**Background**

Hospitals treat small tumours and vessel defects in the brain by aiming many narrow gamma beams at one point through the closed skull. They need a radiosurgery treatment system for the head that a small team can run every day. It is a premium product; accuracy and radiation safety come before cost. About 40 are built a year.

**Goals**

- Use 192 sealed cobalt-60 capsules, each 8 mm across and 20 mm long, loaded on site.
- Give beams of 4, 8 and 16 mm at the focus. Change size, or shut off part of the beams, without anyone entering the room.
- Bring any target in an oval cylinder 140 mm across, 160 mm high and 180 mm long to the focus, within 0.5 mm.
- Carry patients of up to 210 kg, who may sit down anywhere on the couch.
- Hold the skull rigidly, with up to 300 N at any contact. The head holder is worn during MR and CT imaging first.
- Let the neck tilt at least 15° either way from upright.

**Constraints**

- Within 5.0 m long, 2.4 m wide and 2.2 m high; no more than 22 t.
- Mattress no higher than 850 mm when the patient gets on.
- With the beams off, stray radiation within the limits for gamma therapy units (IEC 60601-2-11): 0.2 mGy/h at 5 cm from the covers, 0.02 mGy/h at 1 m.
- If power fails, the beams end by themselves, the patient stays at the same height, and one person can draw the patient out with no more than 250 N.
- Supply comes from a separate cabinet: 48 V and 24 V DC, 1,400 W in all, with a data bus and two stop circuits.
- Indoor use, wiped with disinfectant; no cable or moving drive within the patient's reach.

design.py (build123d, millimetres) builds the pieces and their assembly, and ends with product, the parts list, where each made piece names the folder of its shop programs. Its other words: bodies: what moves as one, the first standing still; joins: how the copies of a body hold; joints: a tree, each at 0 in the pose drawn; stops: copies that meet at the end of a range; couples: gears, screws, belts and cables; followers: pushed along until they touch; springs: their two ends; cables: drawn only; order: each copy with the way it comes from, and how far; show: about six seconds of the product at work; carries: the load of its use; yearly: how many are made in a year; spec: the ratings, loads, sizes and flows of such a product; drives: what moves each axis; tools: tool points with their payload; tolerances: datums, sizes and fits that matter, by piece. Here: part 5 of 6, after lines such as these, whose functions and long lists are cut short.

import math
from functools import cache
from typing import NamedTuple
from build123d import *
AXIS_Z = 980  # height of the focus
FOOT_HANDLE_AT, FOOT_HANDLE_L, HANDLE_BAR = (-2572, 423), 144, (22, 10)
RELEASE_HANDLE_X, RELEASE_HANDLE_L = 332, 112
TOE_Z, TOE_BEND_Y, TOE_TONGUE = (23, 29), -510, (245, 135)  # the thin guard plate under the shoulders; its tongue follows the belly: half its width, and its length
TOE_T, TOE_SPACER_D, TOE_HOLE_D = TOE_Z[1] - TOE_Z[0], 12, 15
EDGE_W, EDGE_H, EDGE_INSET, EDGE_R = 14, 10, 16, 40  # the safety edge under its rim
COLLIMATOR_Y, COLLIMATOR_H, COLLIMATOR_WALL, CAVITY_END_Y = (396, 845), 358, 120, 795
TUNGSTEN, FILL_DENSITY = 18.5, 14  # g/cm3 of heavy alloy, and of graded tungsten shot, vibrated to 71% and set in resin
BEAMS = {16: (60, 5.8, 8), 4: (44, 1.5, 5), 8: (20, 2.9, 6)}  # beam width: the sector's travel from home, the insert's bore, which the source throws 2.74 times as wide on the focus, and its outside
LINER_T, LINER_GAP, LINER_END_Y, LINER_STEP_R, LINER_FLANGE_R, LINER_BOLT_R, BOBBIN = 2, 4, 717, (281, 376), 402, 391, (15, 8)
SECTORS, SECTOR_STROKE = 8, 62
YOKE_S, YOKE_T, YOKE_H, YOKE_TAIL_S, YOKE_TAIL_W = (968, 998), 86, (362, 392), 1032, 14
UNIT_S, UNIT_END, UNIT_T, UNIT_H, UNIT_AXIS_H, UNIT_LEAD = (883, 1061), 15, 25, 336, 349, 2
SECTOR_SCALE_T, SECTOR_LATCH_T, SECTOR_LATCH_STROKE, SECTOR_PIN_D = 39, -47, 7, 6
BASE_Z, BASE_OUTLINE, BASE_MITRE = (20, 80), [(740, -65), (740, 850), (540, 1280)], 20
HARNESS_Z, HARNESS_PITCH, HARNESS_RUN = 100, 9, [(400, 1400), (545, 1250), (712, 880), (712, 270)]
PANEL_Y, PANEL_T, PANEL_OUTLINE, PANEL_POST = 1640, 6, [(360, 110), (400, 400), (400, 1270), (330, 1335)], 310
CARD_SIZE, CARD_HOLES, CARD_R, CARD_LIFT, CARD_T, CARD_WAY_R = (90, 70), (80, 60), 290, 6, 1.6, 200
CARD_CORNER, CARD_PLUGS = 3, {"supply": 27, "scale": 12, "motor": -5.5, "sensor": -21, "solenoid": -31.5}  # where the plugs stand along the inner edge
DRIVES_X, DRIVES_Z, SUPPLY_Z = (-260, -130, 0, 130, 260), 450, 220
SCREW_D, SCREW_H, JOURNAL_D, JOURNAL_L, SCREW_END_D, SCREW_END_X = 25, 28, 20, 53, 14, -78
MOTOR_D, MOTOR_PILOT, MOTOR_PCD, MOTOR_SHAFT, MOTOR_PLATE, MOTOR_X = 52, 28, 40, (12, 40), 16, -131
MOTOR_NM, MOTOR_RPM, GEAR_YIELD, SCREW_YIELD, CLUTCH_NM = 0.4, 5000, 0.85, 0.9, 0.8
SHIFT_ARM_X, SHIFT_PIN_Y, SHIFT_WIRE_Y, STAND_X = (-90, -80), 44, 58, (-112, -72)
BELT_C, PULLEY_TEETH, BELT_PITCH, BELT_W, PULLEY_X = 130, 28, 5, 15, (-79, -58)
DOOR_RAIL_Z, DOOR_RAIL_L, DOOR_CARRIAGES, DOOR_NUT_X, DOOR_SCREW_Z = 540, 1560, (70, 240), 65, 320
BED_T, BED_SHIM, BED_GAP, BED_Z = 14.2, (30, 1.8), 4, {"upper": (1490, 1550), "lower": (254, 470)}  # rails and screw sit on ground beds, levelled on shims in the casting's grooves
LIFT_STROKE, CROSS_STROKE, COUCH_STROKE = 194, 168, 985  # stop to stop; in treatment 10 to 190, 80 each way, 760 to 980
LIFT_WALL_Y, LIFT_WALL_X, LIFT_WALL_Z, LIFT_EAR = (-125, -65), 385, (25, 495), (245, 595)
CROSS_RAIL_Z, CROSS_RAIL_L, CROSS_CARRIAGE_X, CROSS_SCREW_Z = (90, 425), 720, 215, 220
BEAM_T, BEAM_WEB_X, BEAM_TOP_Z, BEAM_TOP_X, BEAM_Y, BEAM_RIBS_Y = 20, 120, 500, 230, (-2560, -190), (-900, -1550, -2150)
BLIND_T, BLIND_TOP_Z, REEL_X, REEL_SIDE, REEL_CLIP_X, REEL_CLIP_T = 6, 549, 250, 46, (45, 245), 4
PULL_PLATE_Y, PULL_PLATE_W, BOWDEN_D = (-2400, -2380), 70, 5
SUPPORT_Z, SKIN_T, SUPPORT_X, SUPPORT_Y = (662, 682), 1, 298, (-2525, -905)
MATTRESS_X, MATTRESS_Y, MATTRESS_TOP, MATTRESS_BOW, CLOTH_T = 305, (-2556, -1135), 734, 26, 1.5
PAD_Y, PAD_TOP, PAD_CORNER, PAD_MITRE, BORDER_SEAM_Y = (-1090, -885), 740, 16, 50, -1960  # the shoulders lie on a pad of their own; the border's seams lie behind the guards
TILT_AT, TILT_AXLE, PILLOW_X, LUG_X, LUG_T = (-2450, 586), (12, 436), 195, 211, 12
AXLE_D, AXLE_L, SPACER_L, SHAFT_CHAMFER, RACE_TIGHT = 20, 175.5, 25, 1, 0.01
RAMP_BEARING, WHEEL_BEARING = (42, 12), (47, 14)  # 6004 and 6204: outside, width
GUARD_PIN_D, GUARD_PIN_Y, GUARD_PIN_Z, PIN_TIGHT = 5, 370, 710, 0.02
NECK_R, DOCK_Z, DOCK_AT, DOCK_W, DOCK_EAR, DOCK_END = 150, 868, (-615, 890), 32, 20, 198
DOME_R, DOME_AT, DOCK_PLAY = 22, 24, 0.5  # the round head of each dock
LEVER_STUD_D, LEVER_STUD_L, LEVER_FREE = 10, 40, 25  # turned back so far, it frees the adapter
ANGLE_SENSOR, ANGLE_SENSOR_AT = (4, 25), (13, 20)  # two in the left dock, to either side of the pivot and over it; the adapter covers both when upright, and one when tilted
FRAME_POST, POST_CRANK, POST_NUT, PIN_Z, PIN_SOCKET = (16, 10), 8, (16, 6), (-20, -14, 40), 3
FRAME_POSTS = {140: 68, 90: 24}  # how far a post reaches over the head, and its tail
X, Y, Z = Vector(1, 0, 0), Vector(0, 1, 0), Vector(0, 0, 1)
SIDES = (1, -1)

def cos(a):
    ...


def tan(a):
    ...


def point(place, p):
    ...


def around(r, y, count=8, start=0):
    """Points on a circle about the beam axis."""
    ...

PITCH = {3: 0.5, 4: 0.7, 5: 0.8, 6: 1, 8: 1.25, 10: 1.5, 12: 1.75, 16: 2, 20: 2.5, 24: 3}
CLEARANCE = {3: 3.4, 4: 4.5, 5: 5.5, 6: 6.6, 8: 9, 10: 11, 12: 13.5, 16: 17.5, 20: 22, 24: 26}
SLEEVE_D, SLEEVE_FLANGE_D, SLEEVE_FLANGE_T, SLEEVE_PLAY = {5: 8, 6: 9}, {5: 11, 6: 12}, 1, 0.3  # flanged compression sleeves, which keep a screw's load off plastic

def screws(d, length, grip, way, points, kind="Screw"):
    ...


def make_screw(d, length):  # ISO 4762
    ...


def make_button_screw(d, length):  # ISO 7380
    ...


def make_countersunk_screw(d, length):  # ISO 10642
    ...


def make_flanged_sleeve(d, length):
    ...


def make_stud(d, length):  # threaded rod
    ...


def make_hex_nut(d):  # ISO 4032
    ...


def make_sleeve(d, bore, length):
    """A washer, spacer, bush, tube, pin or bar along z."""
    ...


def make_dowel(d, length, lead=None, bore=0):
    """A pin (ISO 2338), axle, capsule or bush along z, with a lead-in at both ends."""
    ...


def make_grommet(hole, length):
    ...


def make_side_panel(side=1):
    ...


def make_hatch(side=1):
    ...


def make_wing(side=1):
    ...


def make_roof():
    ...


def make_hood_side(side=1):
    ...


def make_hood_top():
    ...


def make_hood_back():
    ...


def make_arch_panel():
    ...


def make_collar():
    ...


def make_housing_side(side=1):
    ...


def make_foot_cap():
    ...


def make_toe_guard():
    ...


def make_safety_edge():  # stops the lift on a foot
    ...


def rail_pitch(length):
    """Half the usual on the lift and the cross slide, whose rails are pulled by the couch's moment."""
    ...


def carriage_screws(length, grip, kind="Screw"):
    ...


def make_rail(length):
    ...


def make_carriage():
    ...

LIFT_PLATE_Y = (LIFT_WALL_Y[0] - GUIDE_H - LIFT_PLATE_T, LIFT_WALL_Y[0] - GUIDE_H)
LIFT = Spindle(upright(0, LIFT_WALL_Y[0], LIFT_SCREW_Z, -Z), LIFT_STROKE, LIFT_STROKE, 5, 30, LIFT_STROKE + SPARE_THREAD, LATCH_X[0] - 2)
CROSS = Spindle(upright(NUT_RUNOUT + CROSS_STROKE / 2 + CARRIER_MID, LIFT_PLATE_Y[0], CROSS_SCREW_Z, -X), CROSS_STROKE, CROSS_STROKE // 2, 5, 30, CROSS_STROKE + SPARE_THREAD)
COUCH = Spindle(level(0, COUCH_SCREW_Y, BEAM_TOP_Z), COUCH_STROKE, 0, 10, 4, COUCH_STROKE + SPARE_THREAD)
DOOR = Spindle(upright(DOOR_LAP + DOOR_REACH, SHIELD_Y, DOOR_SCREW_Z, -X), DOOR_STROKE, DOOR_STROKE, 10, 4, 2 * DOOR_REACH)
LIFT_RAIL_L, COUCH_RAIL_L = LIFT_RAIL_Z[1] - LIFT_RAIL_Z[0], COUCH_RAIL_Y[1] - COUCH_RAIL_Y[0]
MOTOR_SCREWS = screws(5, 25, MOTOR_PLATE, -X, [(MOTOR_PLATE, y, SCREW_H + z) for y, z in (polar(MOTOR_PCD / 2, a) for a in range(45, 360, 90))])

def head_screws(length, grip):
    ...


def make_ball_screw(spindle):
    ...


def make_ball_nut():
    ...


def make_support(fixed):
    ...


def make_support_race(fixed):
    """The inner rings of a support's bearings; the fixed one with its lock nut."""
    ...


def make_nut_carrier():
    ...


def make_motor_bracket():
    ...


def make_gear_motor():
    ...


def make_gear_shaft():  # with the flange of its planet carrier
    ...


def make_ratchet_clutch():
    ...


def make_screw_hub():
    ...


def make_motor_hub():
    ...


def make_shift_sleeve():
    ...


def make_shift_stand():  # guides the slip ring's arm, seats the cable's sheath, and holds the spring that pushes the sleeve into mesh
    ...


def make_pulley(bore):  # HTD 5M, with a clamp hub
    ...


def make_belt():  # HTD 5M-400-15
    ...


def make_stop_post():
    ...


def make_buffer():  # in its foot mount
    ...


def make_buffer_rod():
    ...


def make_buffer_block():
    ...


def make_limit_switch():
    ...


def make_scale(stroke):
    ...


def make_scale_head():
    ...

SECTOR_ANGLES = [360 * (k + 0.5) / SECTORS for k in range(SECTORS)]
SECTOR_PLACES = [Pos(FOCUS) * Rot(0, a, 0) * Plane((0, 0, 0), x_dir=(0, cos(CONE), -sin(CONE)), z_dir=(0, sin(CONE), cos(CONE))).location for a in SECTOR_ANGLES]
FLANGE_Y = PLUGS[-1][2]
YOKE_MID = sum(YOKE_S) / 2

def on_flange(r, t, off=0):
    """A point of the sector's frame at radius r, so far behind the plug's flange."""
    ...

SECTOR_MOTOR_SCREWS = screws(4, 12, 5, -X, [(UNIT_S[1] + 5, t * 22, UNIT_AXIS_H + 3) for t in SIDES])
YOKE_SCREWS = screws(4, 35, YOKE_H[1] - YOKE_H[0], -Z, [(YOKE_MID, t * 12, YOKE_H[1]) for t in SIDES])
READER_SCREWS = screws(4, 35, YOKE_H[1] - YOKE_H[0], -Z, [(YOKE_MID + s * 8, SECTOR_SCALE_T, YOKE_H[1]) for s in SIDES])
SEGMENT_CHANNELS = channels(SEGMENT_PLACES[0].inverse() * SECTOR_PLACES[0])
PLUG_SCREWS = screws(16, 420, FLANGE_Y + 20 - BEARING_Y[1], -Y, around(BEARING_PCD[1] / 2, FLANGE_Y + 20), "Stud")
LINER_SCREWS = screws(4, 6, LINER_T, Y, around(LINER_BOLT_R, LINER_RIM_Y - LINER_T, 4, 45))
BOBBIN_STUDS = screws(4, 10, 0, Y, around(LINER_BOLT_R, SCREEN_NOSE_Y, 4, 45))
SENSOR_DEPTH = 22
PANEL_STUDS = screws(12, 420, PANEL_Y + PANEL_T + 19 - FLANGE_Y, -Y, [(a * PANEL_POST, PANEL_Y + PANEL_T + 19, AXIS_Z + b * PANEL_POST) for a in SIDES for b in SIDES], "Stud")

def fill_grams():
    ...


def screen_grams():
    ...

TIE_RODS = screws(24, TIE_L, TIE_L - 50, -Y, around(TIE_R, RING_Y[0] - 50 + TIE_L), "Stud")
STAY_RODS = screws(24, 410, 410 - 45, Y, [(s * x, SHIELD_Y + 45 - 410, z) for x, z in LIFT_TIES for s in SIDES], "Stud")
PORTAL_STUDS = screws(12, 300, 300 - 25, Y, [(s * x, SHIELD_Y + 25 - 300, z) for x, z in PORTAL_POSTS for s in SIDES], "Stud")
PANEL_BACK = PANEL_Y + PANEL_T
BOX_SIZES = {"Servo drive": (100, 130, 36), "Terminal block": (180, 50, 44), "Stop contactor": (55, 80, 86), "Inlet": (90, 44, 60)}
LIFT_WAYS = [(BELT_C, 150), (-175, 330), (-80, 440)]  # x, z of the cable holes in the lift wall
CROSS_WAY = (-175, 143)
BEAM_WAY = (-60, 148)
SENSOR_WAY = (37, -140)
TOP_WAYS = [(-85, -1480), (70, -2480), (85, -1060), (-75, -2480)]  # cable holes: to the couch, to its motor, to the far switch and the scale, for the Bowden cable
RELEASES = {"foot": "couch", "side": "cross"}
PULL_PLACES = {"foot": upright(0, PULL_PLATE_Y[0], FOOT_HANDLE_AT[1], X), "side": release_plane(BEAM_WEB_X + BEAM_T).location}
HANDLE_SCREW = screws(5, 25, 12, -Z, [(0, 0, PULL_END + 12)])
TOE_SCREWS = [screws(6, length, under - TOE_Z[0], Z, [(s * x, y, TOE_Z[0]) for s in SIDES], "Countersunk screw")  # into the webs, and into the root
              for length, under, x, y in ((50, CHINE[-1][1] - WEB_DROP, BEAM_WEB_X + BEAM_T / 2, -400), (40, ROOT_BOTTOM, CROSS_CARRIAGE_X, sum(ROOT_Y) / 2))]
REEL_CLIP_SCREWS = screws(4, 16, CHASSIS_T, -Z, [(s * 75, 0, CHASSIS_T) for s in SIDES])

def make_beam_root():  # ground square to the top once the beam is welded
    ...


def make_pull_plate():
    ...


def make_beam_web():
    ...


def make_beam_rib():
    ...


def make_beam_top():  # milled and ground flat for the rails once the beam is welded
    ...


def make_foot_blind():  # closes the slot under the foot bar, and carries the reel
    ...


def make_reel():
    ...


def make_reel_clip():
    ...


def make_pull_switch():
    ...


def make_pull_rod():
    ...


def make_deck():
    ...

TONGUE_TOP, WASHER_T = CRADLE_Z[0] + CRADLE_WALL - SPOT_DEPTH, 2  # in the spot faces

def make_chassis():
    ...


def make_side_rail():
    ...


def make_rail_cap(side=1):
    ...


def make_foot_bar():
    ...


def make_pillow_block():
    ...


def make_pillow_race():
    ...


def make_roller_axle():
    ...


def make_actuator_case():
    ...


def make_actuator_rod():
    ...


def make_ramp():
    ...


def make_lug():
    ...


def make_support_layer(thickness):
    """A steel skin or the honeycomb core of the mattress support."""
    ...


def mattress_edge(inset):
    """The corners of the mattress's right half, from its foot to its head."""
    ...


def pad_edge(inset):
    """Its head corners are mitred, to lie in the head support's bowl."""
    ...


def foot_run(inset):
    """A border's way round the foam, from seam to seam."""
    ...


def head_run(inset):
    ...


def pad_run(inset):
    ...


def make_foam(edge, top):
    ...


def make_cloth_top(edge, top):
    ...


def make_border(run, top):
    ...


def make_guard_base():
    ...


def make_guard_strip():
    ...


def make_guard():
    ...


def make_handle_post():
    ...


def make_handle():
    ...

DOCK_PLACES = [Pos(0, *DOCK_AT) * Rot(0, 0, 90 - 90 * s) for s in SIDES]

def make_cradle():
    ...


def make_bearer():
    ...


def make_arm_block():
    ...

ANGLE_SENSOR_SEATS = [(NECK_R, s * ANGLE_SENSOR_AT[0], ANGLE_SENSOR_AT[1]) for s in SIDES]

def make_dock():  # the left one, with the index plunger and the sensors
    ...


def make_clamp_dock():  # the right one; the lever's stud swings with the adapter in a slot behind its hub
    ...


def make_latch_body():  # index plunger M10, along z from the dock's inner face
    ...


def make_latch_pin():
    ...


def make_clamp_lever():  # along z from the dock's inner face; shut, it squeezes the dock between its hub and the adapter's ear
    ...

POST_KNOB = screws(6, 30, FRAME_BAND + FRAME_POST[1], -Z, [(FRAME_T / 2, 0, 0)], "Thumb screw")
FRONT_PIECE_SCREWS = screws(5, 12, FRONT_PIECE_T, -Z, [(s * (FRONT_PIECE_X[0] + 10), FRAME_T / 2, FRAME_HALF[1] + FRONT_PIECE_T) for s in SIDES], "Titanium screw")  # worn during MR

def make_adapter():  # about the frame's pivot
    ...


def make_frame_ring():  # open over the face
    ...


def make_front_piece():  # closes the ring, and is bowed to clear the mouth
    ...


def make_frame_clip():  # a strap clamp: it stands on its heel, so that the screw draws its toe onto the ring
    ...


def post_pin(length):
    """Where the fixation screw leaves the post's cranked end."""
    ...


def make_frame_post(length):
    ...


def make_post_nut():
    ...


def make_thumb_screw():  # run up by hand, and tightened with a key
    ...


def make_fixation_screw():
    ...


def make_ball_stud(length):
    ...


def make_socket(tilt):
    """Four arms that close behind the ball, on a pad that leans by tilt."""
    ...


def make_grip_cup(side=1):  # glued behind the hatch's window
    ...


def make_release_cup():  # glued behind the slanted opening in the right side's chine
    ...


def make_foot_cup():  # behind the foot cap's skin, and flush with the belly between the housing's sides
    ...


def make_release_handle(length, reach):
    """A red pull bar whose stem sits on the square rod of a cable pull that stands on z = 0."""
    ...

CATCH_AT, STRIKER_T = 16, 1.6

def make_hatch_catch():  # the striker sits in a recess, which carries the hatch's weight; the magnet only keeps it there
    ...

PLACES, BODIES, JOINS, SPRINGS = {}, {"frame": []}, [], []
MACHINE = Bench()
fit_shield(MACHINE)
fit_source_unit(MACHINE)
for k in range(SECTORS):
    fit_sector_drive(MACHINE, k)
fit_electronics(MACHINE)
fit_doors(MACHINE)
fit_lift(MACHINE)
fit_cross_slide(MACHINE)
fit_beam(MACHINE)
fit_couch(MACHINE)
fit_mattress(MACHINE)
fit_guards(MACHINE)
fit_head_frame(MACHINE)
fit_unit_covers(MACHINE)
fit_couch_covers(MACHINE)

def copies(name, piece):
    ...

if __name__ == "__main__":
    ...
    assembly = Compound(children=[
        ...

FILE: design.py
        *copies("Screw pulley", make_pulley(SCREW_END_D)),  # Screw pulley
        *copies("Motor pulley", make_pulley(MOTOR_SHAFT[0])),  # Motor pulley
        *copies("Belt", make_belt()),  # Belt
        *copies("Screw hub", make_screw_hub()),  # Screw hub
        *copies("Motor hub", make_motor_hub()),  # Motor hub
        *copies("Shift sleeve", make_shift_sleeve()),  # Shift sleeve
        *copies("Shift stand", make_shift_stand()),  # Shift stand
        *copies("Ratchet clutch", make_ratchet_clutch()),  # Ratchet clutch
        *copies("Nut carrier", make_nut_carrier()),  # Nut carrier
        *copies("Motor bracket", make_motor_bracket()),  # Motor bracket
        *copies("Stop post", make_stop_post()),  # Stop post
        *copies("Buffer", make_buffer()),  # Buffer
        *copies("Buffer rod", make_buffer_rod()),  # Buffer rod
        *copies("Buffer block", make_buffer_block()),  # Buffer block
        *copies("Limit switch", make_limit_switch()),  # Limit switch
        *copies("Fixed support", make_support(True)),  # Fixed support
        *copies("Fixed race", make_support_race(True)),  # Fixed race
        *copies("Floating support", make_support(False)),  # Floating support
        *copies("Floating race", make_support_race(False)),  # Floating race
        *copies("Gear motor 4 to 1", make_gear_motor()),  # Gear motor 4 to 1
        *copies("Gear shaft 4 to 1", make_gear_shaft()),  # Gear shaft 4 to 1
        *copies("Gear motor 30 to 1", make_gear_motor()),  # Gear motor 30 to 1
        *copies("Gear shaft 30 to 1", make_gear_shaft()),  # Gear shaft 30 to 1
        *copies("Door screw", make_ball_screw(DOOR)),  # Door screw
        *copies("Door nut", make_ball_nut()),  # Door nut
        *copies("Door rail", make_rail(DOOR_RAIL_L)),  # Door rail
        *copies("Door carriage", make_carriage()),  # Door carriage
        *copies("Lift screw", make_ball_screw(LIFT)),  # Lift screw
        *copies("Lift nut", make_ball_nut()),  # Lift nut
        *copies("Lift scale", make_scale(LIFT_STROKE)),  # Lift scale
        *copies("Lift scale head", make_scale_head()),  # Lift scale head
        *copies("Lift rail", make_rail(LIFT_RAIL_L)),  # Lift rail
        *copies("Lift carriage", make_carriage()),  # Lift carriage
        *copies("Cross screw", make_ball_screw(CROSS)),  # Cross screw
        *copies("Cross nut", make_ball_nut()),  # Cross nut
        *copies("Cross scale", make_scale(CROSS_STROKE)),  # Cross scale
        *copies("Cross scale head", make_scale_head()),  # Cross scale head
        *copies("Cross rail", make_rail(CROSS_RAIL_L)),  # Cross rail
        *copies("Cross carriage", make_carriage()),  # Cross carriage
        *copies("Couch screw", make_ball_screw(COUCH)),  # Couch screw
        *copies("Couch nut", make_ball_nut()),  # Couch nut
        *copies("Couch scale", make_scale(COUCH_STROKE)),  # Couch scale
        *copies("Couch scale head", make_scale_head()),  # Couch scale head
        *copies("Couch rail", make_rail(COUCH_RAIL_L)),  # Couch rail
        *copies("Couch carriage", make_carriage()),  # Couch carriage
        *copies("Beam top", make_beam_top()),  # Beam top
        *copies("Beam web", make_beam_web()),  # Beam web
        *copies("Beam rib", make_beam_rib()),  # Beam rib
        *copies("Beam root", make_beam_root()),  # Beam root
        *copies("Pull plate", make_pull_plate()),  # Pull plate
        *copies("Deck", make_deck()),  # Deck

        *copies("Foot blind", make_foot_blind()),  # Foot blind
        *copies("Reel", make_reel()),  # Reel
        *copies("Reel clip", make_reel_clip()),  # Reel clip
        *copies("Pull switch", make_pull_switch()),  # Pull switch
        *copies("Pull switch rod", make_pull_rod()),  # Pull switch rod
        *copies("Chassis", make_chassis()),  # Chassis
        *copies("Side rail", make_side_rail()),  # Side rail
        *copies("Rail cap right", make_rail_cap(1)),  # Rail cap right
        *copies("Rail cap left", make_rail_cap(-1)),  # Rail cap left
        *copies("Foot bar", make_foot_bar()),  # Foot bar
        *copies("Actuator", make_actuator_case()),  # Actuator
        *copies("Actuator rod", make_actuator_rod()),  # Actuator rod
        *copies("Roller axle", make_roller_axle()),  # Roller axle
        *copies("Axle spacer", make_sleeve(24, 21, SPACER_L)),  # Axle spacer
        *copies("Axle washer", make_sleeve(24, 8.4, 2)),  # Axle washer
        *copies("Ramp bearing", make_sleeve(RAMP_BEARING[0], AXLE_D, RAMP_BEARING[1])),  # Ramp bearing
        *copies("Wheel bearing", make_sleeve(WHEEL_BEARING[0], AXLE_D, WHEEL_BEARING[1])),  # Wheel bearing
        *copies("Ramp", make_ramp()),  # Ramp
        *copies("Lug", make_lug()),  # Lug
        *copies("Tilt axle", make_dowel(TILT_AXLE[0] + RACE_TIGHT, TILT_AXLE[1], SHAFT_CHAMFER)),  # Tilt axle
        *copies("Pillow block", make_pillow_block()),  # Pillow block
        *copies("Pillow block race", make_pillow_race()),  # Pillow block race
        *copies("Support skin", make_support_layer(SKIN_T)),  # Support skin
        *copies("Support core", make_support_layer(SUPPORT_Z[1] - SUPPORT_Z[0] - 2 * SKIN_T)),  # Support core
        *copies("Mattress", make_foam(mattress_edge, MATTRESS_TOP)),  # Mattress
        *copies("Mattress top", make_cloth_top(mattress_edge, MATTRESS_TOP)),  # Mattress top
        *copies("Mattress border", make_border(foot_run, MATTRESS_TOP)),  # Mattress border
        *copies("Mattress head border", make_border(head_run, MATTRESS_TOP)),  # Mattress head border
        *copies("Shoulder pad", make_foam(pad_edge, PAD_TOP)),  # Shoulder pad
        *copies("Shoulder pad top", make_cloth_top(pad_edge, PAD_TOP)),  # Shoulder pad top
        *copies("Shoulder pad border", make_border(pad_run, PAD_TOP)),  # Shoulder pad border
        *copies("Guard base", make_guard_base()),  # Guard base
        *copies("Guard pin", make_dowel(GUARD_PIN_D, 18)),  # Guard pin
        *copies("Guard", make_guard()),  # Guard
        *copies("Guard strip", make_guard_strip()),  # Guard strip
        *copies("Handle post", make_handle_post()),  # Handle post
        *copies("Handle", make_handle()),  # Handle
        *copies("Washer M10", make_sleeve(20, 10.5, WASHER_T)),  # Washer M10
        *copies("Arm block", make_arm_block()),  # Arm block
        *copies("Bearer", make_bearer()),  # Bearer
        *copies("Head support", make_cradle()),  # Head support
        *copies("Dock", make_dock()),  # Dock
        *copies("Clamp dock", make_clamp_dock()),  # Clamp dock
        *copies("Pivot pin", make_dowel(8, 32)),  # Pivot pin
        *copies("Stop pin", make_dowel(4, 24)),  # Stop pin
        *copies("Index plunger", make_latch_body()),  # Index plunger
        *copies("Index plunger pin", make_latch_pin()),  # Index plunger pin
        *copies("Angle sensor", make_sleeve(ANGLE_SENSOR[0], 0, ANGLE_SENSOR[1])),  # Angle sensor
        *copies("Frame adapter", make_adapter()),  # Frame adapter
        *copies("Frame clip", make_frame_clip()),  # Frame clip
        *copies("Frame ring", make_frame_ring()),  # Frame ring
        *copies("Front piece", make_front_piece()),  # Front piece
        *copies("Frame post 140", make_frame_post(140)),  # Frame post 140
        *copies("Frame post 90", make_frame_post(90)),  # Frame post 90
        *copies("Post nut", make_post_nut()),  # Post nut
        *copies("Thumb screw M6x30", make_thumb_screw()),  # Thumb screw M6x30
        *copies("Titanium screw M5x12", make_button_screw(5, 12)),  # Titanium screw M5x12
        *copies("Clamp lever", make_clamp_lever()),  # Clamp lever
        *copies("Clamp shim", make_sleeve(16, LEVER_STUD_D + 0.1, DOCK_PLAY)),  # Clamp shim
        *copies("Fixation screw", make_fixation_screw()),  # Fixation screw
        *copies("Arch panel", make_arch_panel()),  # Arch panel
        *copies("Collar", make_collar()),  # Collar
        *copies("Roof", make_roof()),  # Roof
        *copies("Hood top", make_hood_top()),  # Hood top
        *copies("Hood back", make_hood_back()),  # Hood back
        *copies("Foot cap", make_foot_cap()),  # Foot cap
        *copies("Wing right", make_wing(1)),  # Wing right
        *copies("Wing left", make_wing(-1)),  # Wing left
        *copies("Side panel right", make_side_panel(1)),  # Side panel right
        *copies("Side panel left", make_side_panel(-1)),  # Side panel left
        *copies("Hatch right", make_hatch(1)),  # Hatch right
        *copies("Hatch left", make_hatch(-1)),  # Hatch left
        *copies("Grip cup right", make_grip_cup(1)),  # Grip cup right
        *copies("Grip cup left", make_grip_cup(-1)),  # Grip cup left
        *copies("Hood side right", make_hood_side(1)),  # Hood side right
        *copies("Hood side left", make_hood_side(-1)),  # Hood side left
        *copies("Housing side right", make_housing_side(1)),  # Housing side right
        *copies("Housing side left", make_housing_side(-1)),  # Housing side left
        *copies("Release cup", make_release_cup()),  # Release cup
        *copies("Toe guard", make_toe_guard()),  # Toe guard
        *copies("Safety edge", make_safety_edge()),  # Safety edge
        *copies("Toe spacer 35", make_sleeve(TOE_SPACER_D, CLEARANCE[6], TOE_SCREWS[0].grip - TOE_T)),  # Toe spacer 35
        *copies("Toe spacer 23", make_sleeve(TOE_SPACER_D, CLEARANCE[6], TOE_SCREWS[1].grip - TOE_T)),  # Toe spacer 23
        *copies("Foot cup", make_foot_cup()),  # Foot cup
        *copies("Foot handle", make_release_handle(FOOT_HANDLE_L, PULL_PLATE_Y[0] - FOOT_HANDLE_AT[0])),  # Foot handle
        *copies("Release handle", make_release_handle(RELEASE_HANDLE_L, RELEASE_HANDLE_X - BEAM_WEB_X - BEAM_T)),  # Release handle
        *copies("Hatch catch", make_hatch_catch()),  # Hatch catch
        *copies("Magnet", make_sleeve(12, 0, 3)),  # Magnet
        *copies("Striker", make_sleeve(16, 8.4, STRIKER_T)),  # Striker
        *copies("Grommet 58x6", make_grommet(58, 6)),  # Grommet 58x6
        *copies("Grommet 40x60", make_grommet(40, 60)),  # Grommet 40x60
        *copies("Grommet 52x30", make_grommet(52, 30)),  # Grommet 52x30
        *copies("Grommet 54x20", make_grommet(54, 20)),  # Grommet 54x20
        *copies("Grommet 34x20", make_grommet(34, 20)),  # Grommet 34x20
        *copies("Grommet 64x20", make_grommet(64, 20)),  # Grommet 64x20
        *copies("Grommet 24x20", make_grommet(24, 20)),  # Grommet 24x20
        *copies("Grommet 48x12", make_grommet(48, 12)),  # Grommet 48x12
        *copies("Sleeve M6x6", make_flanged_sleeve(6, 6)),  # Sleeve M6x6
        *copies("Sleeve M5x12", make_flanged_sleeve(5, 12)),  # Sleeve M5x12
        *copies("Socket 10", make_socket(10)),  # Socket 10
        *copies("Ball stud 90", make_ball_stud(90)),  # Ball stud 90
        *copies("Ball stud 60", make_ball_stud(60)),  # Ball stud 60
        *copies("Socket 15", make_socket(15)),  # Socket 15
        *copies("Socket 16", make_socket(16)),  # Socket 16
        *copies("Socket 5", make_socket(5)),  # Socket 5
        *copies("Ball stud 180", make_ball_stud(180)),  # Ball stud 180
        *copies("Socket 0", make_socket(0)),  # Socket 0
        *copies("Ball stud 120", make_ball_stud(120)),  # Ball stud 120
        *copies("Ball stud 210", make_ball_stud(210)),  # Ball stud 210
        *copies("Screw M3x12", make_screw(3, 12)),  # Screw M3x12
        *copies("Screw M4x6", make_screw(4, 6)),  # Screw M4x6
        *copies("Screw M4x10", make_screw(4, 10)),  # Screw M4x10
        *copies("Screw M4x12", make_screw(4, 12)),  # Screw M4x12
        *copies("Screw M4x16", make_screw(4, 16)),  # Screw M4x16
        *copies("Screw M4x20", make_screw(4, 20)),  # Screw M4x20
        *copies("Screw M4x25", make_screw(4, 25)),  # Screw M4x25
        *copies("Screw M4x30", make_screw(4, 30)),  # Screw M4x30
        *copies("Screw M4x35", make_screw(4, 35)),  # Screw M4x35
        *copies("Screw M5x25", make_screw(5, 25)),  # Screw M5x25
        *copies("Screw M6x16", make_screw(6, 16)),  # Screw M6x16
        *copies("Screw M6x20", make_screw(6, 20)),  # Screw M6x20
        *copies("Screw M6x25", make_screw(6, 25)),  # Screw M6x25
        *copies("Screw M6x50", make_screw(6, 50)),  # Screw M6x50
        *copies("Screw M8x20", make_screw(8, 20)),  # Screw M8x20
        *copies("Screw M8x25", make_screw(8, 25)),  # Screw M8x25
        *copies("Screw M8x30", make_screw(8, 30)),  # Screw M8x30
        *copies("Screw M8x45", make_screw(8, 45)),  # Screw M8x45
        *copies("Screw M8x50", make_screw(8, 50)),  # Screw M8x50
        *copies("Screw M8x60", make_screw(8, 60)),  # Screw M8x60
        *copies("Screw M8x80", make_screw(8, 80)),  # Screw M8x80
        *copies("Screw M10x50", make_screw(10, 50)),  # Screw M10x50
        *copies("Screw M10x70", make_screw(10, 70)),  # Screw M10x70
        *copies("Screw M10x80", make_screw(10, 80)),  # Screw M10x80
        *copies("Screw M10x90", make_screw(10, 90)),  # Screw M10x90
        *copies("Screw M10x150", make_screw(10, 150)),  # Screw M10x150
        *copies("Screw M12x45", make_screw(12, 45)),  # Screw M12x45
        *copies("Screw M16x35", make_screw(16, 35)),  # Screw M16x35
        *copies("Screw M16x90", make_screw(16, 90)),  # Screw M16x90
        *copies("Screw M20x70", make_screw(20, 70)),  # Screw M20x70
        *copies("Button screw M5x12", make_button_screw(5, 12)),  # Button screw M5x12
        *copies("Button screw M5x16", make_button_screw(5, 16)),  # Button screw M5x16
        *copies("Button screw M6x35", make_button_screw(6, 35)),  # Button screw M6x35
        *copies("Button screw M8x16", make_button_screw(8, 16)),  # Button screw M8x16
        *copies("Button screw M8x40", make_button_screw(8, 40)),  # Button screw M8x40
        *copies("Countersunk screw M4x16", make_countersunk_screw(4, 16)),  # Countersunk screw M4x16
        *copies("Countersunk screw M6x40", make_countersunk_screw(6, 40)),  # Countersunk screw M6x40
        *copies("Countersunk screw M6x50", make_countersunk_screw(6, 50)),  # Countersunk screw M6x50
        *copies("Countersunk screw M10x35", make_countersunk_screw(10, 35)),  # Countersunk screw M10x35
        *copies("Countersunk screw M12x40", make_countersunk_screw(12, 40)),  # Countersunk screw M12x40
        *copies("Countersunk screw M12x100", make_countersunk_screw(12, 100)),  # Countersunk screw M12x100
        *copies("Stud M12x300", make_stud(12, 300)),  # Stud M12x300
        *copies("Stud M12x420", make_stud(12, 420)),  # Stud M12x420
        *copies("Stud M16x420", make_stud(16, 420)),  # Stud M16x420
        *copies("Stud M24x410", make_stud(24, 410)),  # Stud M24x410
        *copies("Stud M24x950", make_stud(24, 950)),  # Stud M24x950
        *copies("Nut M12", make_hex_nut(12)),  # Nut M12
        *copies("Nut M16", make_hex_nut(16)),  # Nut M16
        *copies("Nut M24", make_hex_nut(24)),  # Nut M24
    ])

STEEL = "mild steel S235"
WHITE, LIGHT_GREY, MID_GREY, DARK, MACHINE_GREY = "#f1f0ea paint", "#bcbcba paint", "#85837d paint", "#3a3a38 paint", "#55585a paint"
PILLAR_GREY, RED, FRAME_GOLD = "#5c5c5a paint", "#c8202c paint", "#b3a480 aluminium"
ROLLER_BEARING = "crossed roller bearing 210 x 380 x 40, 680 kN static axial"
GUIDE_UNIT = "linear guide unit 26 with ball screw 8 x 2 in two ball bearings, clamp coupling, stroke 62"
SECTOR_MOTOR = "DC motor 24 V 45 W, 0.1 N m at 1.9 A, with open-collector encoder, 500 pulses"
ACTUATOR = "linear actuator 24 V, 1500 N, stroke 100, self-locking"
SECTOR_SOLENOID, LIFT_SOLENOID = "spring-out locking solenoid 24 V 4 W, stroke 7", "spring-out locking solenoid 24 V 12 W, stroke 4"
REEL = "roll-up way cover on a spring reel, 490 wide, 1000 long"
PULL_SWITCH = "latching Bowden cable pull, stroke 10, with two break contacts 24 V"
SHIFT_COUPLING = "shiftable gear coupling 30 N m, spring-engaged, with slip ring and cable shifter, clamp hubs 12 and 14, stroke 10"
SHOCK_ABSORBER = "hydraulic shock absorber M20 x 1.5 with return spring, stroke 12.5, 45 J, for 300 to 1800 kg, in a foot mount"
STANDARDS = {"Screw": "ISO4762", "Button screw": "ISO7380", "Countersunk screw": "ISO10642", "Stud": "ROD", "Nut": "ISO4032"}


def made(material, finish, **more):
    return {"material": material, "finish": finish, **more}


def bought(name, finish, grams, threads=(), **more):
    return {"bought": name, "finish": finish, "grams": grams, **({"threads": threads} if threads else {}), **more}


def male(d, start, end):
    return [{"male": True, "d": d, "pitch": PITCH[d], "from": (0, 0, start), "to": (0, 0, end)}]


def post_thread(length):
    return screws(5, 0, 0, Z, [post_pin(length)]).threads(FRAME_POST[1])


def gear_motor(ratio):
    return f"DC motor 48 V 200 W with planetary gear {ratio}:1 and encoder, 2000 lines"


def ball_screw(spindle):
    return f"ball screw {SCREW_D} x {spindle.lead}, {spindle.thread} long" + (", right and left hand" if spindle is DOOR else ", with safety nut and cross-drilled end" if spindle is LIFT else "")


def linear_encoder(spindle):
    return f"absolute linear encoder {spindle.stroke + 20} mm, 0.005, 5 V"


def guide(length):
    return f"caged-ball profile rail guide 35, {length} long, drilled every {rail_pitch(length)}"


def ball_stud(length):
    return bought(f"adjustable ball stud 10, M12 x {length}, with locking patch", "zinc steel", round(0.8 * length), male(12, -16, -length))


def tungsten_tube(d, bore, length):
    return bought(f"tungsten heavy-alloy tube ASTM B777 class 4, ground, outside {d}, bore {bore}, {length} long", "dark grey steel", round(math.pi / 4 * (d * d - bore * bore) * length * TUNGSTEN / 1000), material="tungsten")


def sleeve(d, length):
    return bought(f"steel compression sleeve, flanged, {CLEARANCE[d]} x {SLEEVE_D[d]} x {length}", "zinc steel", round(0.22 * length + 0.4, 1))


def grommet(hole, length):
    return bought(f"rubber cable grommet for a hole of {hole}, {length} long", "black rubber", round(0.007 * hole * (length + 3)), material="rubber")


PIECES = {
    "Base plate": made(STEEL, MACHINE_GREY),
    "Levelling foot": bought("levelling foot M24, base 160, 100 kN", "zinc steel", 2100, male(24, BASE_Z[0] - 2, BASE_Z[1] - 4)),
    "Shield front": made("cast steel", MACHINE_GREY, threads=TIE_RODS.threads() + STAY_RODS.threads() + PORTAL_STUDS.threads()),
    "Shield ring": made("cast steel", MACHINE_GREY),
    "Shield taper 1": made("cast steel", MACHINE_GREY),
    "Shield taper 2": made("cast steel", MACHINE_GREY),
    "Shield end": made("cast steel", MACHINE_GREY),
    "Screen": bought("shielding ring of tungsten heavy alloy ASTM B777 class 4, sintered, turned and drilled by its supplier", "dark grey steel", screen_grams(), BOBBIN_STUDS.threads(), material="tungsten"),
    "Plug 1": made(STEEL, MACHINE_GREY),
    "Plug 2": made(STEEL, MACHINE_GREY),
    "Plug 3": made(STEEL, MACHINE_GREY, threads=PANEL_STUDS.threads()),
    "Collimator hub": made(STEEL, "blackened steel"),
    "Collimator segment": made("cast iron", "blackened steel"),
    "Segment pin": {"bought": "ISO2338 8x40"},
    **{f"Collimator insert {c.beam} x {c.length()}": tungsten_tube(c.d(), BEAMS[c.beam][1], c.length()) for c in SEGMENT_CHANNELS},
    "Collimator fill": bought("pourable tungsten shielding compound: graded shot, 0.2 to 2 mm, in aromatic epoxy casting resin", "dark grey steel", fill_grams(), material="tungsten"),
    "Collimator lid": made(STEEL, "zinc steel"),
    "Collimator bearing inner": bought(ROLLER_BEARING, "steel", 8500),
    "Collimator bearing outer": bought(ROLLER_BEARING, "steel", 12500, PLUG_SCREWS.threads()),
    "Index pin": {"bought": "ISO2338 20x50"},
    "Collimator pin": {"bought": "ISO2338 20x90"},
    "Collision sensor": bought("analogue inductive sensor M12 x 95, 24 V", "stainless steel", 55, male(12, -4, SENSOR_DEPTH - 4)),
    "Bobbin": bought("rubber bobbin mount 15 x 8, M4 male and female", "black rubber", 5, male(4, 0, -BOBBIN_STUDS.length) + screws(4, 0, 0, -Z, [(0, 0, BOBBIN[1])]).threads(LINER_SCREWS.depth())),
    "Harness clamp": bought("cushioned P-clamp 38", "zinc steel", 18),
    "Liner": made("aluminium 1050-H14", "aluminium"),
    "Sector": made("aluminium 6061-T6", "aluminium"),
    "Source": bought("sealed cobalt-60 source capsule 8 x 20", "stainless steel", 8),
    "Sector shaft": made("stainless steel 420", "stainless steel"),
    "Graphite bush": bought("graphite bush 20 C8 x 25 s6 x 30", "graphite", 10, material="graphite"),
    "Return spring": made("spring steel", "steel"),
    "Yoke": made("aluminium 6061-T6", "aluminium"),
    "Sector bracket": made(STEEL, "zinc steel"),
    "Guide unit": bought(GUIDE_UNIT, "steel", 780, SECTOR_MOTOR_SCREWS.threads()),
    "Guide unit block": bought(GUIDE_UNIT, "steel", 190, YOKE_SCREWS.threads()),
    "Guide unit screw": bought(GUIDE_UNIT, "steel", 80),
    "Sector motor": bought(SECTOR_MOTOR, "black paint", 350),
    "Sector motor shaft": bought(SECTOR_MOTOR, "steel", 8),
    "Sector scale": bought("absolute linear encoder 70 mm, 5 V", "aluminium", 55),
    "Sector scale head": bought("absolute linear encoder 70 mm, 5 V", "black plastic", 15, READER_SCREWS.threads()),
    "Sector solenoid": bought(SECTOR_SOLENOID, "zinc steel", 82),
    "Sector latch pin": bought(SECTOR_SOLENOID, "stainless steel", 8),
    "Optical sensor": bought("miniature optical sensor 24 V, open collector", "black plastic", 6, material="PBT-GF30"),
    "Electronics panel": made("aluminium 5052-H32", "aluminium"),
    "Panel tube": made(STEEL, "zinc steel"),
    "Servo card": made("FR4", "green"),
    "Card spacer": bought("aluminium round spacer M3 x 6, plain, outside 6", "aluminium", 0.3),
    "Servo drive": bought("digital servo drive 20 to 60 V, 6 A, 12 A peak, safe torque off", "dark grey paint", 450),
    "Terminal block": bought("fused terminal block, 48 V 32 A and 24 V 32 A", "grey plastic", 380, material="PA6"),
    "Stop contactor": bought("two-channel, two-pole safety contactor 32 A, coil 24 V", "light grey plastic", 520, material="PA6"),
    "Inlet": bought("keyed supply and bus socket, 24 poles, 48 V 35 A", "aluminium", 340),
    "Mouth ring": made(STEEL, MACHINE_GREY),
    "Bed shim": bought("laminated stainless shim washer 11 x 30 x 3, peeled to suit", "stainless steel", 9),
    **{f"Door bed {which}": made(STEEL, "steel") for which in BED_Z},
    "Door": made(STEEL, MACHINE_GREY),
    "Door back": made(STEEL, MACHINE_GREY),
    "Door lining": made(STEEL, MACHINE_GREY),
    "Door shim": {"bought": "ISO7089 M12"},
    "Door face": made("aluminium 5052-H32", WHITE),
    "Door strip": made("stainless steel 304", "stainless steel"),
    "Portal": made("aluminium 5052-H32", "black paint"),
    "Portal tube": made(STEEL, "zinc steel"),
    "Lift wall": made(STEEL, MACHINE_GREY),
    "Stay tube": made(STEEL, "zinc steel"),
    "Pillar cap right": made("aluminium 6061-T6", PILLAR_GREY),
    "Pillar cap left": made("aluminium 6061-T6", PILLAR_GREY),
    "Lift plate": made(STEEL, "zinc steel"),
    "Lift solenoid": bought(LIFT_SOLENOID, "zinc steel", 350),
    "Lift latch pin": bought(LIFT_SOLENOID, "stainless steel", 30),
    "Belt guard": made("aluminium 5052-H32", WHITE),
    "Latch disc": made("steel C45", "blackened steel"),
    "Cross pin": bought("slotted spring pin ISO 8752 4 x 30, heavy duty, 11.24 kN", "blackened steel", 1.77, material="spring steel"),
    "Screw pulley": bought("clamp timing pulley HTD 5M, 28 teeth, bore 14", "aluminium", 75),
    "Motor pulley": bought("clamp timing pulley HTD 5M, 28 teeth, bore 12", "aluminium", 78),
    "Belt": bought("high-power timing belt HTD 5M-400-15, aramid-reinforced CXP grade, 535 N working pull", "black rubber", 24, material="rubber"),
    "Screw hub": bought(SHIFT_COUPLING, "steel", 110),
    "Motor hub": bought(SHIFT_COUPLING, "steel", 170),
    "Shift sleeve": bought(SHIFT_COUPLING, "steel", 200),
    "Shift stand": bought(SHIFT_COUPLING, "zinc steel", 240),
    "Ratchet clutch": bought(f"ratcheting clamp clutch 48 x 50, {CLUTCH_NM} N m, bores 12 and 14", "steel", 480),
    "Nut carrier": made("steel C45", "blackened steel"),
    "Motor bracket": made("aluminium 6061-T6", "aluminium"),
    "Stop post": made("steel C45", "blackened steel"),
    "Buffer": bought(SHOCK_ABSORBER, "blackened steel", 520),
    "Buffer rod": bought(SHOCK_ABSORBER, "stainless steel", 19),
    "Buffer block": made("steel C45", "blackened steel"),
    "Limit switch": bought("inductive limit switch 24 V", "yellow plastic", 30, material="PBT-GF30"),
    "Fixed support": bought("fixed support bearing unit 20", "blackened steel", 950),
    "Fixed race": bought("fixed support bearing unit 20", "steel", 230),
    "Floating support": bought("floating support bearing unit 20", "blackened steel", 620),
    "Floating race": bought("floating support bearing unit 20", "steel", 90),
    "Gear motor 4 to 1": bought(gear_motor(4), "black paint", 2450, MOTOR_SCREWS.threads()),
    "Gear shaft 4 to 1": bought(gear_motor(4), "steel", 55),
    "Gear motor 30 to 1": bought(gear_motor(30), "black paint", 2700, MOTOR_SCREWS.threads()),
    "Gear shaft 30 to 1": bought(gear_motor(30), "steel", 55),
    "Door screw": bought(ball_screw(DOOR), "steel", round(3.6 * (DOOR.thread + 70))),
    "Door nut": bought(ball_screw(DOOR), "steel", 520),
    "Door rail": bought(guide(DOOR_RAIL_L), "steel", round(6.3 * DOOR_RAIL_L)),
    "Door carriage": bought(guide(DOOR_RAIL_L), "steel", 1450, carriage_screws(12, 0).threads(12)),
    "Lift screw": bought(ball_screw(LIFT), "steel", round(3.6 * (LIFT.thread + 70))),
    "Lift nut": bought(ball_screw(LIFT), "steel", 520),
    "Lift scale": bought(linear_encoder(LIFT), "aluminium", round(0.8 * (LIFT_STROKE + 120))),
    "Lift scale head": bought(linear_encoder(LIFT), "dark grey paint", 70, head_screws(10, 0).threads()),
    "Lift rail": bought(guide(LIFT_RAIL_L), "steel", round(6.3 * LIFT_RAIL_L)),
    "Lift carriage": bought(guide(LIFT_RAIL_L), "steel", 1450, carriage_screws(12, 0).threads(12)),
    "Cross screw": bought(ball_screw(CROSS), "steel", round(3.6 * (CROSS.thread + 70))),
    "Cross nut": bought(ball_screw(CROSS), "steel", 520),
    "Cross scale": bought(linear_encoder(CROSS), "aluminium", round(0.8 * (CROSS_STROKE + 120))),
    "Cross scale head": bought(linear_encoder(CROSS), "dark grey paint", 70, head_screws(10, 0).threads()),
    "Cross rail": bought(guide(CROSS_RAIL_L), "steel", round(6.3 * CROSS_RAIL_L)),
    "Cross carriage": bought(guide(CROSS_RAIL_L), "steel", 1450, carriage_screws(12, 0).threads(12)),
    "Couch screw": bought(ball_screw(COUCH), "steel", round(3.6 * (COUCH.thread + 70))),
    "Couch nut": bought(ball_screw(COUCH), "steel", 520),
    "Couch scale": bought(linear_encoder(COUCH), "aluminium", round(0.8 * (COUCH_STROKE + 120))),
    "Couch scale head": bought(linear_encoder(COUCH), "dark grey paint", 70, head_screws(10, 0).threads()),
    "Couch rail": bought(guide(COUCH_RAIL_L), "steel", round(6.3 * COUCH_RAIL_L)),
    "Couch carriage": bought(guide(COUCH_RAIL_L), "steel", 1450, carriage_screws(12, 0).threads(12)),
    "Beam top": made(STEEL, MACHINE_GREY),
    "Beam web": made(STEEL, MACHINE_GREY),
    "Beam rib": made(STEEL, MACHINE_GREY),
    "Beam root": made(STEEL, MACHINE_GREY),
    "Pull plate": made(STEEL, MACHINE_GREY),
    "Deck": made("aluminium 5052-H32", WHITE),
    "Foot blind": made("aluminium 5052-H32", DARK),
    "Reel": bought(REEL, "dark grey paint", 1100),
    "Reel clip": bought(REEL, "zinc steel", 95, REEL_CLIP_SCREWS.threads(REEL_CLIP_T)),
    "Pull switch": bought(PULL_SWITCH, "zinc steel", 85),
    "Pull switch rod": bought(PULL_SWITCH, "stainless steel", 35, HANDLE_SCREW.threads()),
    "Chassis": made("aluminium 6061-T6", MID_GREY),
    "Side rail": made("aluminium 6063-T6", MID_GREY),
    "Rail cap right": made("PA12", MID_GREY),
    "Rail cap left": made("PA12", MID_GREY),
    "Foot bar": made("ABS", MID_GREY),
    "Actuator": bought(ACTUATOR, "grey paint", 1300),
    "Actuator rod": bought(ACTUATOR, "stainless steel", 300),
    "Roller axle": made("stainless steel 420", "stainless steel"),
    "Axle spacer": made("stainless steel 304", "stainless steel"),
    "Axle washer": bought("large washer ISO 7093 M8, 24 x 2", "stainless steel", 6),
    "Ramp bearing": {"bought": "BEARING 6004"},
    "Wheel bearing": {"bought": "BEARING 6204"},
    "Ramp": made("stainless steel 420", "stainless steel"),
    "Lug": made("stainless steel 304", "stainless steel"),
    "Tilt axle": made("stainless steel 420", "stainless steel"),
    "Pillow block": bought("stainless pillow block ball bearing 12", "stainless steel", 110),
    "Pillow block race": bought("stainless pillow block ball bearing 12", "stainless steel", 25),
    "Support skin": made("stainless steel 304", "stainless steel"),
    "Support core": bought("aluminium honeycomb panel 18 mm, cut to size, with potted holes", "aluminium", 1500),
    "Mattress": made("foam", "light grey foam"),
    "Mattress top": made("fabric", "#bdbdb8 fabric"),
    "Mattress border": made("fabric", "#f2df1c fabric"),
    "Mattress head border": made("fabric", "#f2df1c fabric"),
    "Shoulder pad": made("foam", "light grey foam"),
    "Shoulder pad top": made("fabric", "#bdbdb8 fabric"),
    "Shoulder pad border": made("fabric", "#3a3a38 fabric"),
    "Guard base": made("aluminium 6063-T6", MID_GREY),
    "Guard pin": {"bought": "ISO2338 5x18"},
    "Guard": made("acrylic", "clear"),
    "Guard strip": made("aluminium 6063-T6", DARK),
    "Handle post": made("PA12", MID_GREY),
    "Handle": made("PA12", DARK),
    "Washer M10": {"bought": "ISO7089 M10"},
    "Arm block": made("PA12", MID_GREY),
    "Bearer": made("aluminium 6061-T6", MID_GREY),
    "Head support": made("aluminium A356", "#c4c2bb paint"),
    "Dock": made("stainless steel 420", "stainless steel"),
    "Clamp dock": made("stainless steel 420", "stainless steel"),
    "Pivot pin": {"bought": "ISO2338 8x32"},
    "Stop pin": {"bought": "ISO2338 4x24"},
    "Index plunger": bought("spring index plunger M10 with T-handle, pin 5", "stainless steel", 14, male(10, 0, DOCK_EAR)),
    "Index plunger pin": bought("spring index plunger M10 with T-handle, pin 5", "stainless steel", 36),
    "Angle sensor": bought("inductive sensor 4 x 25, smooth barrel, 24 V, 1 mm on all metals", "stainless steel", 3),
    "Frame adapter": made("aluminium 7075-T6", "aluminium"),
    "Frame clip": made("aluminium 7075-T6", "aluminium"),
    "Frame ring": made("aluminium 7075-T6", FRAME_GOLD),
    "Front piece": made("aluminium 7075-T6", FRAME_GOLD),
    **{f"Frame post {length}": made("aluminium 7075-T6", FRAME_GOLD, threads=post_thread(length)) for length in FRAME_POSTS},
    "Post nut": bought("square slide nut M6, 16 x 16 x 6, A4-80", "stainless steel", 11, POST_KNOB.threads(POST_NUT[1])),
    "Thumb screw M6x30": bought("knurled thumb screw M6 x 30 with hexagon socket, head 14, A4-80", "stainless steel", 15, male(POST_KNOB.d, 0, -POST_KNOB.length)),
    "Titanium screw M5x12": bought("button head screw M5 x 12 with hexagon socket, titanium grade 5", "titanium", 1.5, male(FRONT_PIECE_SCREWS.d, 0, -FRONT_PIECE_SCREWS.length)),
    "Clamp lever": bought("flat clamping lever M10 x 40, 105 long, handle adjustable on its stud", "stainless steel", 160, male(LEVER_STUD_D, DOCK_EAR + WASHER_T - LEVER_STUD_L, DOCK_EAR + WASHER_T)),
    "Clamp shim": bought("shim ring DIN 988 10 x 16 x 0.5", "stainless steel", 0.5),
    "Fixation screw": made("titanium grade 2", "titanium", threads=male(5, *PIN_Z[1:])),
    "Arch panel": made("ABS", WHITE),
    "Collar": made("ABS", WHITE),
    "Roof": made("ABS", WHITE),
    "Hood top": made("ABS", LIGHT_GREY),
    "Hood back": made("ABS", LIGHT_GREY),
    "Foot cap": made("ABS", WHITE),
    "Wing right": made("ABS", LIGHT_GREY),
    "Wing left": made("ABS", LIGHT_GREY),
    "Side panel right": made("ABS", LIGHT_GREY),
    "Side panel left": made("ABS", LIGHT_GREY),
    "Hatch right": made("ABS", LIGHT_GREY),
    "Hatch left": made("ABS", LIGHT_GREY),
    "Grip cup right": made("PA12", LIGHT_GREY),
    "Grip cup left": made("PA12", LIGHT_GREY),
    "Hood side right": made("ABS", LIGHT_GREY),
    "Hood side left": made("ABS", LIGHT_GREY),
    "Housing side right": made("ABS", WHITE),
    "Housing side left": made("ABS", WHITE),
    "Toe guard": made("aluminium 5052-H32", LIGHT_GREY),
    "Safety edge": bought("self-adhesive miniature safety edge 14 x 10, 1790 long, 24 V, trips at 50 N, overtravel 4", "black rubber", 160, material="rubber"),
    **{f"Toe spacer {lot.grip - TOE_T}": bought(f"aluminium round spacer M6 x {lot.grip - TOE_T}, plain, outside {TOE_SPACER_D}", "aluminium", round(0.21 * (lot.grip - TOE_T))) for lot in TOE_SCREWS},
    "Release cup": made("PA12", LIGHT_GREY),
    "Foot cup": made("PA12", LIGHT_GREY),
    "Foot handle": made("PA12", RED),
    "Release handle": made("PA12", RED),
    "Hatch catch": made("PA12", "black plastic"),
    "Magnet": {"bought": "MAGNET 12x3"},
    "Striker": {"bought": "ISO7089 M8"},
    "Grommet 58x6": grommet(58, 6),
    "Grommet 40x60": grommet(40, 60),
    "Grommet 52x30": grommet(52, 30),
    "Grommet 54x20": grommet(54, 20),
    "Grommet 34x20": grommet(34, 20),
    "Grommet 64x20": grommet(64, 20),
    "Grommet 24x20": grommet(24, 20),
    "Grommet 48x12": grommet(48, 12),
    "Sleeve M6x6": sleeve(6, 6),
    "Sleeve M5x12": sleeve(5, 12),
    "Socket 10": made("PA12", "black plastic"),
    "Ball stud 90": ball_stud(90),
    "Ball stud 60": ball_stud(60),
    "Socket 15": made("PA12", "black plastic"),
    "Socket 16": made("PA12", "black plastic"),
    "Socket 5": made("PA12", "black plastic"),
    "Ball stud 180": ball_stud(180),
    "Socket 0": made("PA12", "black plastic"),
    "Ball stud 120": ball_stud(120),
    "Ball stud 210": ball_stud(210),
}
for name in PLACES:
    kind, _, size = name.rpartition(" ")
    entry = PIECES.setdefault(name, {"bought": f"{STANDARDS.get(kind)} {size}"})
    if "bought" not in entry:
        entry["folder"] = name.lower().replace(" ", "_")


def cable(d, *corners, finish="black rubber"):
    """A cable round its corners, each (body, point), with bends of four diameters' radius."""
    bodies, points = [body for body, _ in corners], [Vector(p) for _, p in corners]
    legs = [b - a for a, b in zip(points, points[1:])]
    through = [[bodies[0], points[0], legs[0].normalized()]]
    for body, at, before, after in zip(bodies[1:], points[1:], legs, legs[1:]):
        reach = min(max(4 * d * tan(before.get_angle(after) / 2), 2), 0.49 * before.length, 0.49 * after.length)
        through += [[body, at - before.normalized() * reach, before.normalized()], [body, at + after.normalized() * reach, after.normalized()]]
    return {"d": d, "finish": finish, "through": through + [[bodies[-1], points[-1], legs[-1].normalized()]]}


def on(body, *points):
    return [(body, Vector(p)) for p in points]


def lane(corners, u, v):
    """The corners of a cable that lies u beside and v above the middle of a harness, which starts level."""
    ways = [(b - a).normalized() for (_, a), (_, b) in zip(corners, corners[1:])]
    off, found = ways[0].cross(Z).normalized() * u + Z * v, []
    for (body, at), before, after in zip(corners, ways[:1] + ways, ways + ways[-1:]):
        mitre = (before + after).normalized()
        found.append((body, at + off - before * (off.dot(mitre) / before.dot(mitre))))
        off -= mitre * (2 * off.dot(mitre))
    return found

def sector_cables(k):
    """Supply and bus to a sector's card, and from it to motor, scale, sensor and solenoid."""
    place, a = SECTOR_PLACES[k], SECTOR_ANGLES[k]
    at = lambda r, t, y: point(place, on_flange(r, t, y - FLANGE_Y))
    edge, plug_y, (x, _, z) = CARD_R - CARD_SIZE[1] / 2 + 6, PANEL_BACK + CARD_LIFT + CARD_T + 4, around(55, 0, 1, a)[0]
    y, tap_z = (1540, SUPPLY_Z - 10) if cos(a) > 0 else (1560, SUPPLY_Z + 10)
    found = [cable(6, *on("frame", (x, TERMINAL_Y, tap_z), (x, y, tap_z), (x, y, z), (x, plug_y, z), at(edge - 96, CARD_PLUGS["supply"], plug_y), at(edge, CARD_PLUGS["supply"], plug_y))),
             cable(5, *on("frame", at(edge, CARD_PLUGS["motor"], plug_y), at(CARD_WAY_R + 11, -2, plug_y), point(place, (UNIT_S[1] + 94, 0, UNIT_AXIS_H - 9))))]
    for plug, d, t, r, end in (("scale", 4, 12, -2, (YOKE_MID - SECTOR_STROKE / 2 + 64, SECTOR_SCALE_T, UNIT_H + 4)), ("sensor", 3, -9, -8, (YOKE_TAIL_S, SECTOR_LATCH_T, UNIT_H + 16)), ("solenoid", 3, -16, 0, (YOKE_S[0] + 10, SECTOR_LATCH_T - 10, UNIT_H + 10))):
        found.append(cable(d, *on("frame", at(edge, CARD_PLUGS[plug], plug_y), at(CARD_WAY_R + r, t, plug_y), at(CARD_WAY_R + r, t, PANEL_Y - 18), point(place, (UNIT_S[1] + 50, *end[1:])), point(place, end)), finish="grey rubber"))
    return found


def from_drive(k, socket):
    """Down from one of a servo drive's three sockets, and forward."""
    x, z = DRIVES_X[k] + 25 * socket, 300 + 14 * k
    return on("frame", (x, PANEL_Y - 18, DRIVES_Z - BOX_SIZES["Servo drive"][1] / 2), (x, PANEL_Y - 18, z), (x, 1500 - 12 * k + 12 * socket, z))


def from_terminal(x):
    return on("frame", (x, TERMINAL_Y + 14, SUPPLY_Z - 25), (x, TERMINAL_Y + 14, 140), (x, 1480, 140))


TERMINAL_Y = PANEL_Y - BOX_SIZES["Terminal block"][2]
BASE_RUN = [(x, y, HARNESS_Z) for x, y in HARNESS_RUN]
GAP_Y = (LIFT_WALL_Y[0] + LIFT_PLATE_Y[1]) / 2
RIGHT_RUN = on("frame", *BASE_RUN)
LEFT_RUN = on("frame", *((-x, y, z) for x, y, z in BASE_RUN[:-1]), (-712, 60, 100), (-712, 60, LIFT_WAYS[1][1]), (-300, 60, LIFT_WAYS[1][1]))
TO_WALL = LEFT_RUN[:-1] + on("frame", (LIFT_WAYS[1][0], 60, LIFT_WAYS[1][1]), (LIFT_WAYS[1][0], LIFT_WALL_Y[0] - 10, LIFT_WAYS[1][1]))
TO_LIFT = TO_WALL[:-1] + on("frame", (LIFT_WAYS[1][0], GAP_Y, LIFT_WAYS[1][1])) + on("lift", (CROSS_WAY[0], GAP_Y, CROSS_WAY[1]), (CROSS_WAY[0], LIFT_PLATE_Y[0] - 14, CROSS_WAY[1]))
TO_BEAM = TO_LIFT[:-1] + on("lift", (CROSS_WAY[0], -236, CROSS_WAY[1]), (-195, -236, 340), (-330, -236, 340)) + on("cross", (-330, -248, 146), (BEAM_WAY[0], -248, BEAM_WAY[1]), (BEAM_WAY[0], -350, BEAM_WAY[1]), (0, -700, 415), (0, -980, 415))
WAY_TO_COUCH, WAY_TO_MOTOR, WAY_TO_SCALE, WAY_TO_COUPLING = TOP_WAYS
EDGE_Z = TOE_Z[0] - EDGE_H / 2


def run(harness, u, v):
    return lane(harness, u * HARNESS_PITCH, v * HARNESS_PITCH)


def lead(d, start, path, end, finish="black rubber"):
    return cable(d, *start, *path, *end, finish=finish)


def signal(d, start, path, end):
    return lead(d, start, path, end, "grey rubber")


def bowden(where, spindle, path, base):
    """From a red handle's pull to the arm of its coupling's sleeve."""
    place, wire = PULL_PLACES[where], lambda x: point(spindle.place, (x, SHIFT_WIRE_Y, SCREW_H))
    return cable(BOWDEN_D, *on(f"{where} release", point(place, (0, 0, 10))), *on("cross", point(place, (0, 0, -BEAM_T))), *path, *on(base, wire(STAND_X[0] - 30)), *on(f"{RELEASES[where]} coupling", wire(SHIFT_ARM_X[0])))


def angle_lead(k):
    """From a sensor in the dock down the head support's bowl, and under the mattress to the actuator's socket."""
    end, x = point(DOCK_PLACES[1], Vector(ANGLE_SENSOR_SEATS[k]) + X * ANGLE_SENSOR[1]), -185 - 4 * k
    bowl = [(end.Y, end.Z), (end.Y, 888), (-648, 888), (-648, 825), (-685, 770), (-820, 676), (-900, 648), (-1420, 648), (-1480, 580), (-1938 - 4 * k, 580)]
    return cable(2.5, *on("couch", end, *((x, y, z) for y, z in bowl), (-20, *bowl[-1])), finish="light grey rubber")


def switch_link(body, spindle):
    """From one limit switch of a ball screw to the other."""
    return signal(4, on(body, *(point(place, (s * 15, -4, 8)) for place, s in zip(spindle.switches(), SIDES))), [], [])


# Supply: the cabinet, which is left out, feeds the inlet with 48 V 32 A, 24 V 32 A, the bus and two stop channels.
# No mains enters the machine; the inlet's earth pole lies on its metal case, which is screwed to the bare panel and so to the shield.
# 48 V: inlet, stop contactor, fused terminal block, the drives of cross, couch, lift and doors (6 A, 12 A peak each).
# 24 V: inlet, the contactor's second pole, terminal block, mattress drive (4 A), the bridges and solenoids of eight servo cards (3 A each), lift solenoid (0.5 A).
# 24 V ahead of the contactor: its coil, the switches, the sensors and, on the fifth pin of each card's supply plug, its logic. Both stop channels run through the contacts of the two release pulls; the cabinet opens them when the collision sensor trips.
# The toe guard's safety edge reaches the cabinet through two more cores of the pulls' lead; while it is pressed, the lift may only rise.
# With the contactor open, the springs push the sectors home, where their pins lock them, and the lift's pin drops into its disc.
# 5 V: each drive and card makes it for its encoders.
# Drives from the left: cross, couch, mattress, lift, doors. Each has one cable to motor and encoder (8 mm, 1.5 mm2), one to its scale, one to its two limit switches; but the doors have no scale, and the mattress has a single 6 mm cable.
# The two angle sensors reach the mattress drive's inputs through more cores of its cable; the cabinet lets the sectors out only at the planned frame angle.
# The lift's solenoid and optical sensor hang on the terminal block. A card has one cable each to its sector's motor and encoder, scale, optical sensor and solenoid.
CABLES = [
    cable(10, *on("frame", (200, PANEL_Y - 60, SUPPLY_Z), (200, 1440, SUPPLY_Z), (-200, 1440, SUPPLY_Z), (-200, PANEL_Y - 86, SUPPLY_Z))),
    cable(10, *on("frame", (155, PANEL_Y - 25, SUPPLY_Z), (90, PANEL_Y - 25, SUPPLY_Z))),
    cable(10, *on("frame", (-172, PANEL_Y - 25, SUPPLY_Z), (-90, PANEL_Y - 25, SUPPLY_Z))),
    *(cable(7, *on("frame", (x * 0.3, TERMINAL_Y + 10, SUPPLY_Z + 25), (x * 0.3, TERMINAL_Y + 10, 275), (x - 40, TERMINAL_Y + 14, 280 + 70 * (abs(x) < 200)), (x - 40, TERMINAL_Y + 14, DRIVES_Z - 65))) for x in DRIVES_X),
    signal(5, on("frame", (0, CAVITY_END_Y + SENSOR_DEPTH - 4, AXIS_Z)), on("frame", (0, 1522, AXIS_Z), (0, 1522, SUPPLY_Z)), on("frame", (0, TERMINAL_Y, SUPPLY_Z))),
    *(c for k in range(SECTORS) for c in sector_cables(k)),
    lead(8, from_drive(4, 0), run(RIGHT_RUN, -1, 0), on("frame", (721, 182, 100), (860, 182, 200), (935, 182, 255), (935, 182, DOOR_SCREW_Z - 20))),
    signal(4, from_drive(4, 1), run(RIGHT_RUN, 1, 0), on("frame", (703, 200, 100), (668, 206, 200), (668, 206, 386), point(DOOR.switches()[0], (-15, 0, 4)))),
    switch_link("frame", DOOR),
    lead(8, from_drive(3, 0), run(RIGHT_RUN, 0, -1), on("frame", (712, 100, 88), (BELT_C, 100, 88), (BELT_C, 0, 150), (BELT_C, -153, 150), (BELT_C, -153, 226))),
    signal(5, from_drive(3, -1), run(TO_WALL, -1, 1), on("frame", (-150, -140, 345), (-124, -140, 345))),
    signal(4, from_drive(3, 1), run(LEFT_RUN, 2, -1), on("frame", (-88, 30, 440), (-88, -133, 440), (-92, -133, 348), (-75, -133, 348))),
    switch_link("frame", LIFT),
    lead(4, from_terminal(-60), run(LEFT_RUN, 2, 0), on("frame", (-76, 40, 432), (-76, -155, 432), (-74, -155, 454))),
    signal(3, from_terminal(-40), run(LEFT_RUN, 2, 1), on("frame", (-200, -40, 450), (37, -50, 470), (37, -50, 502), (*SENSOR_WAY, 502), (*SENSOR_WAY, 474))),
    lead(8, from_drive(0, 0), run(TO_LIFT, 1, 0), on("lift", (-120, -221, 135), (455, -221, 135), (455, -238, 200))),
    signal(5, from_drive(0, -1), run(TO_LIFT, 1, 1)[:-1], on("lift", (-172, -217, 140), (-172, -217, 335), point(CROSS.scale(), (CROSS_STROKE / 2 + 60, 0, 7)))),
    signal(4, from_drive(0, 1), run(TO_LIFT, 1, -1)[:-1], on("lift", (-179, -215, 153), (-179, -215, 286), point(CROSS.switches()[1], (15, 0, 5)))),
    switch_link("lift", CROSS),
    lead(8, from_drive(1, 0), run(TO_BEAM, 0, 0), on("cross", (0, -2190, 420), (WAY_TO_MOTOR[0], -2300, 452), (*WAY_TO_MOTOR, 452), (*WAY_TO_MOTOR, 528), (20, -2513, 528))),
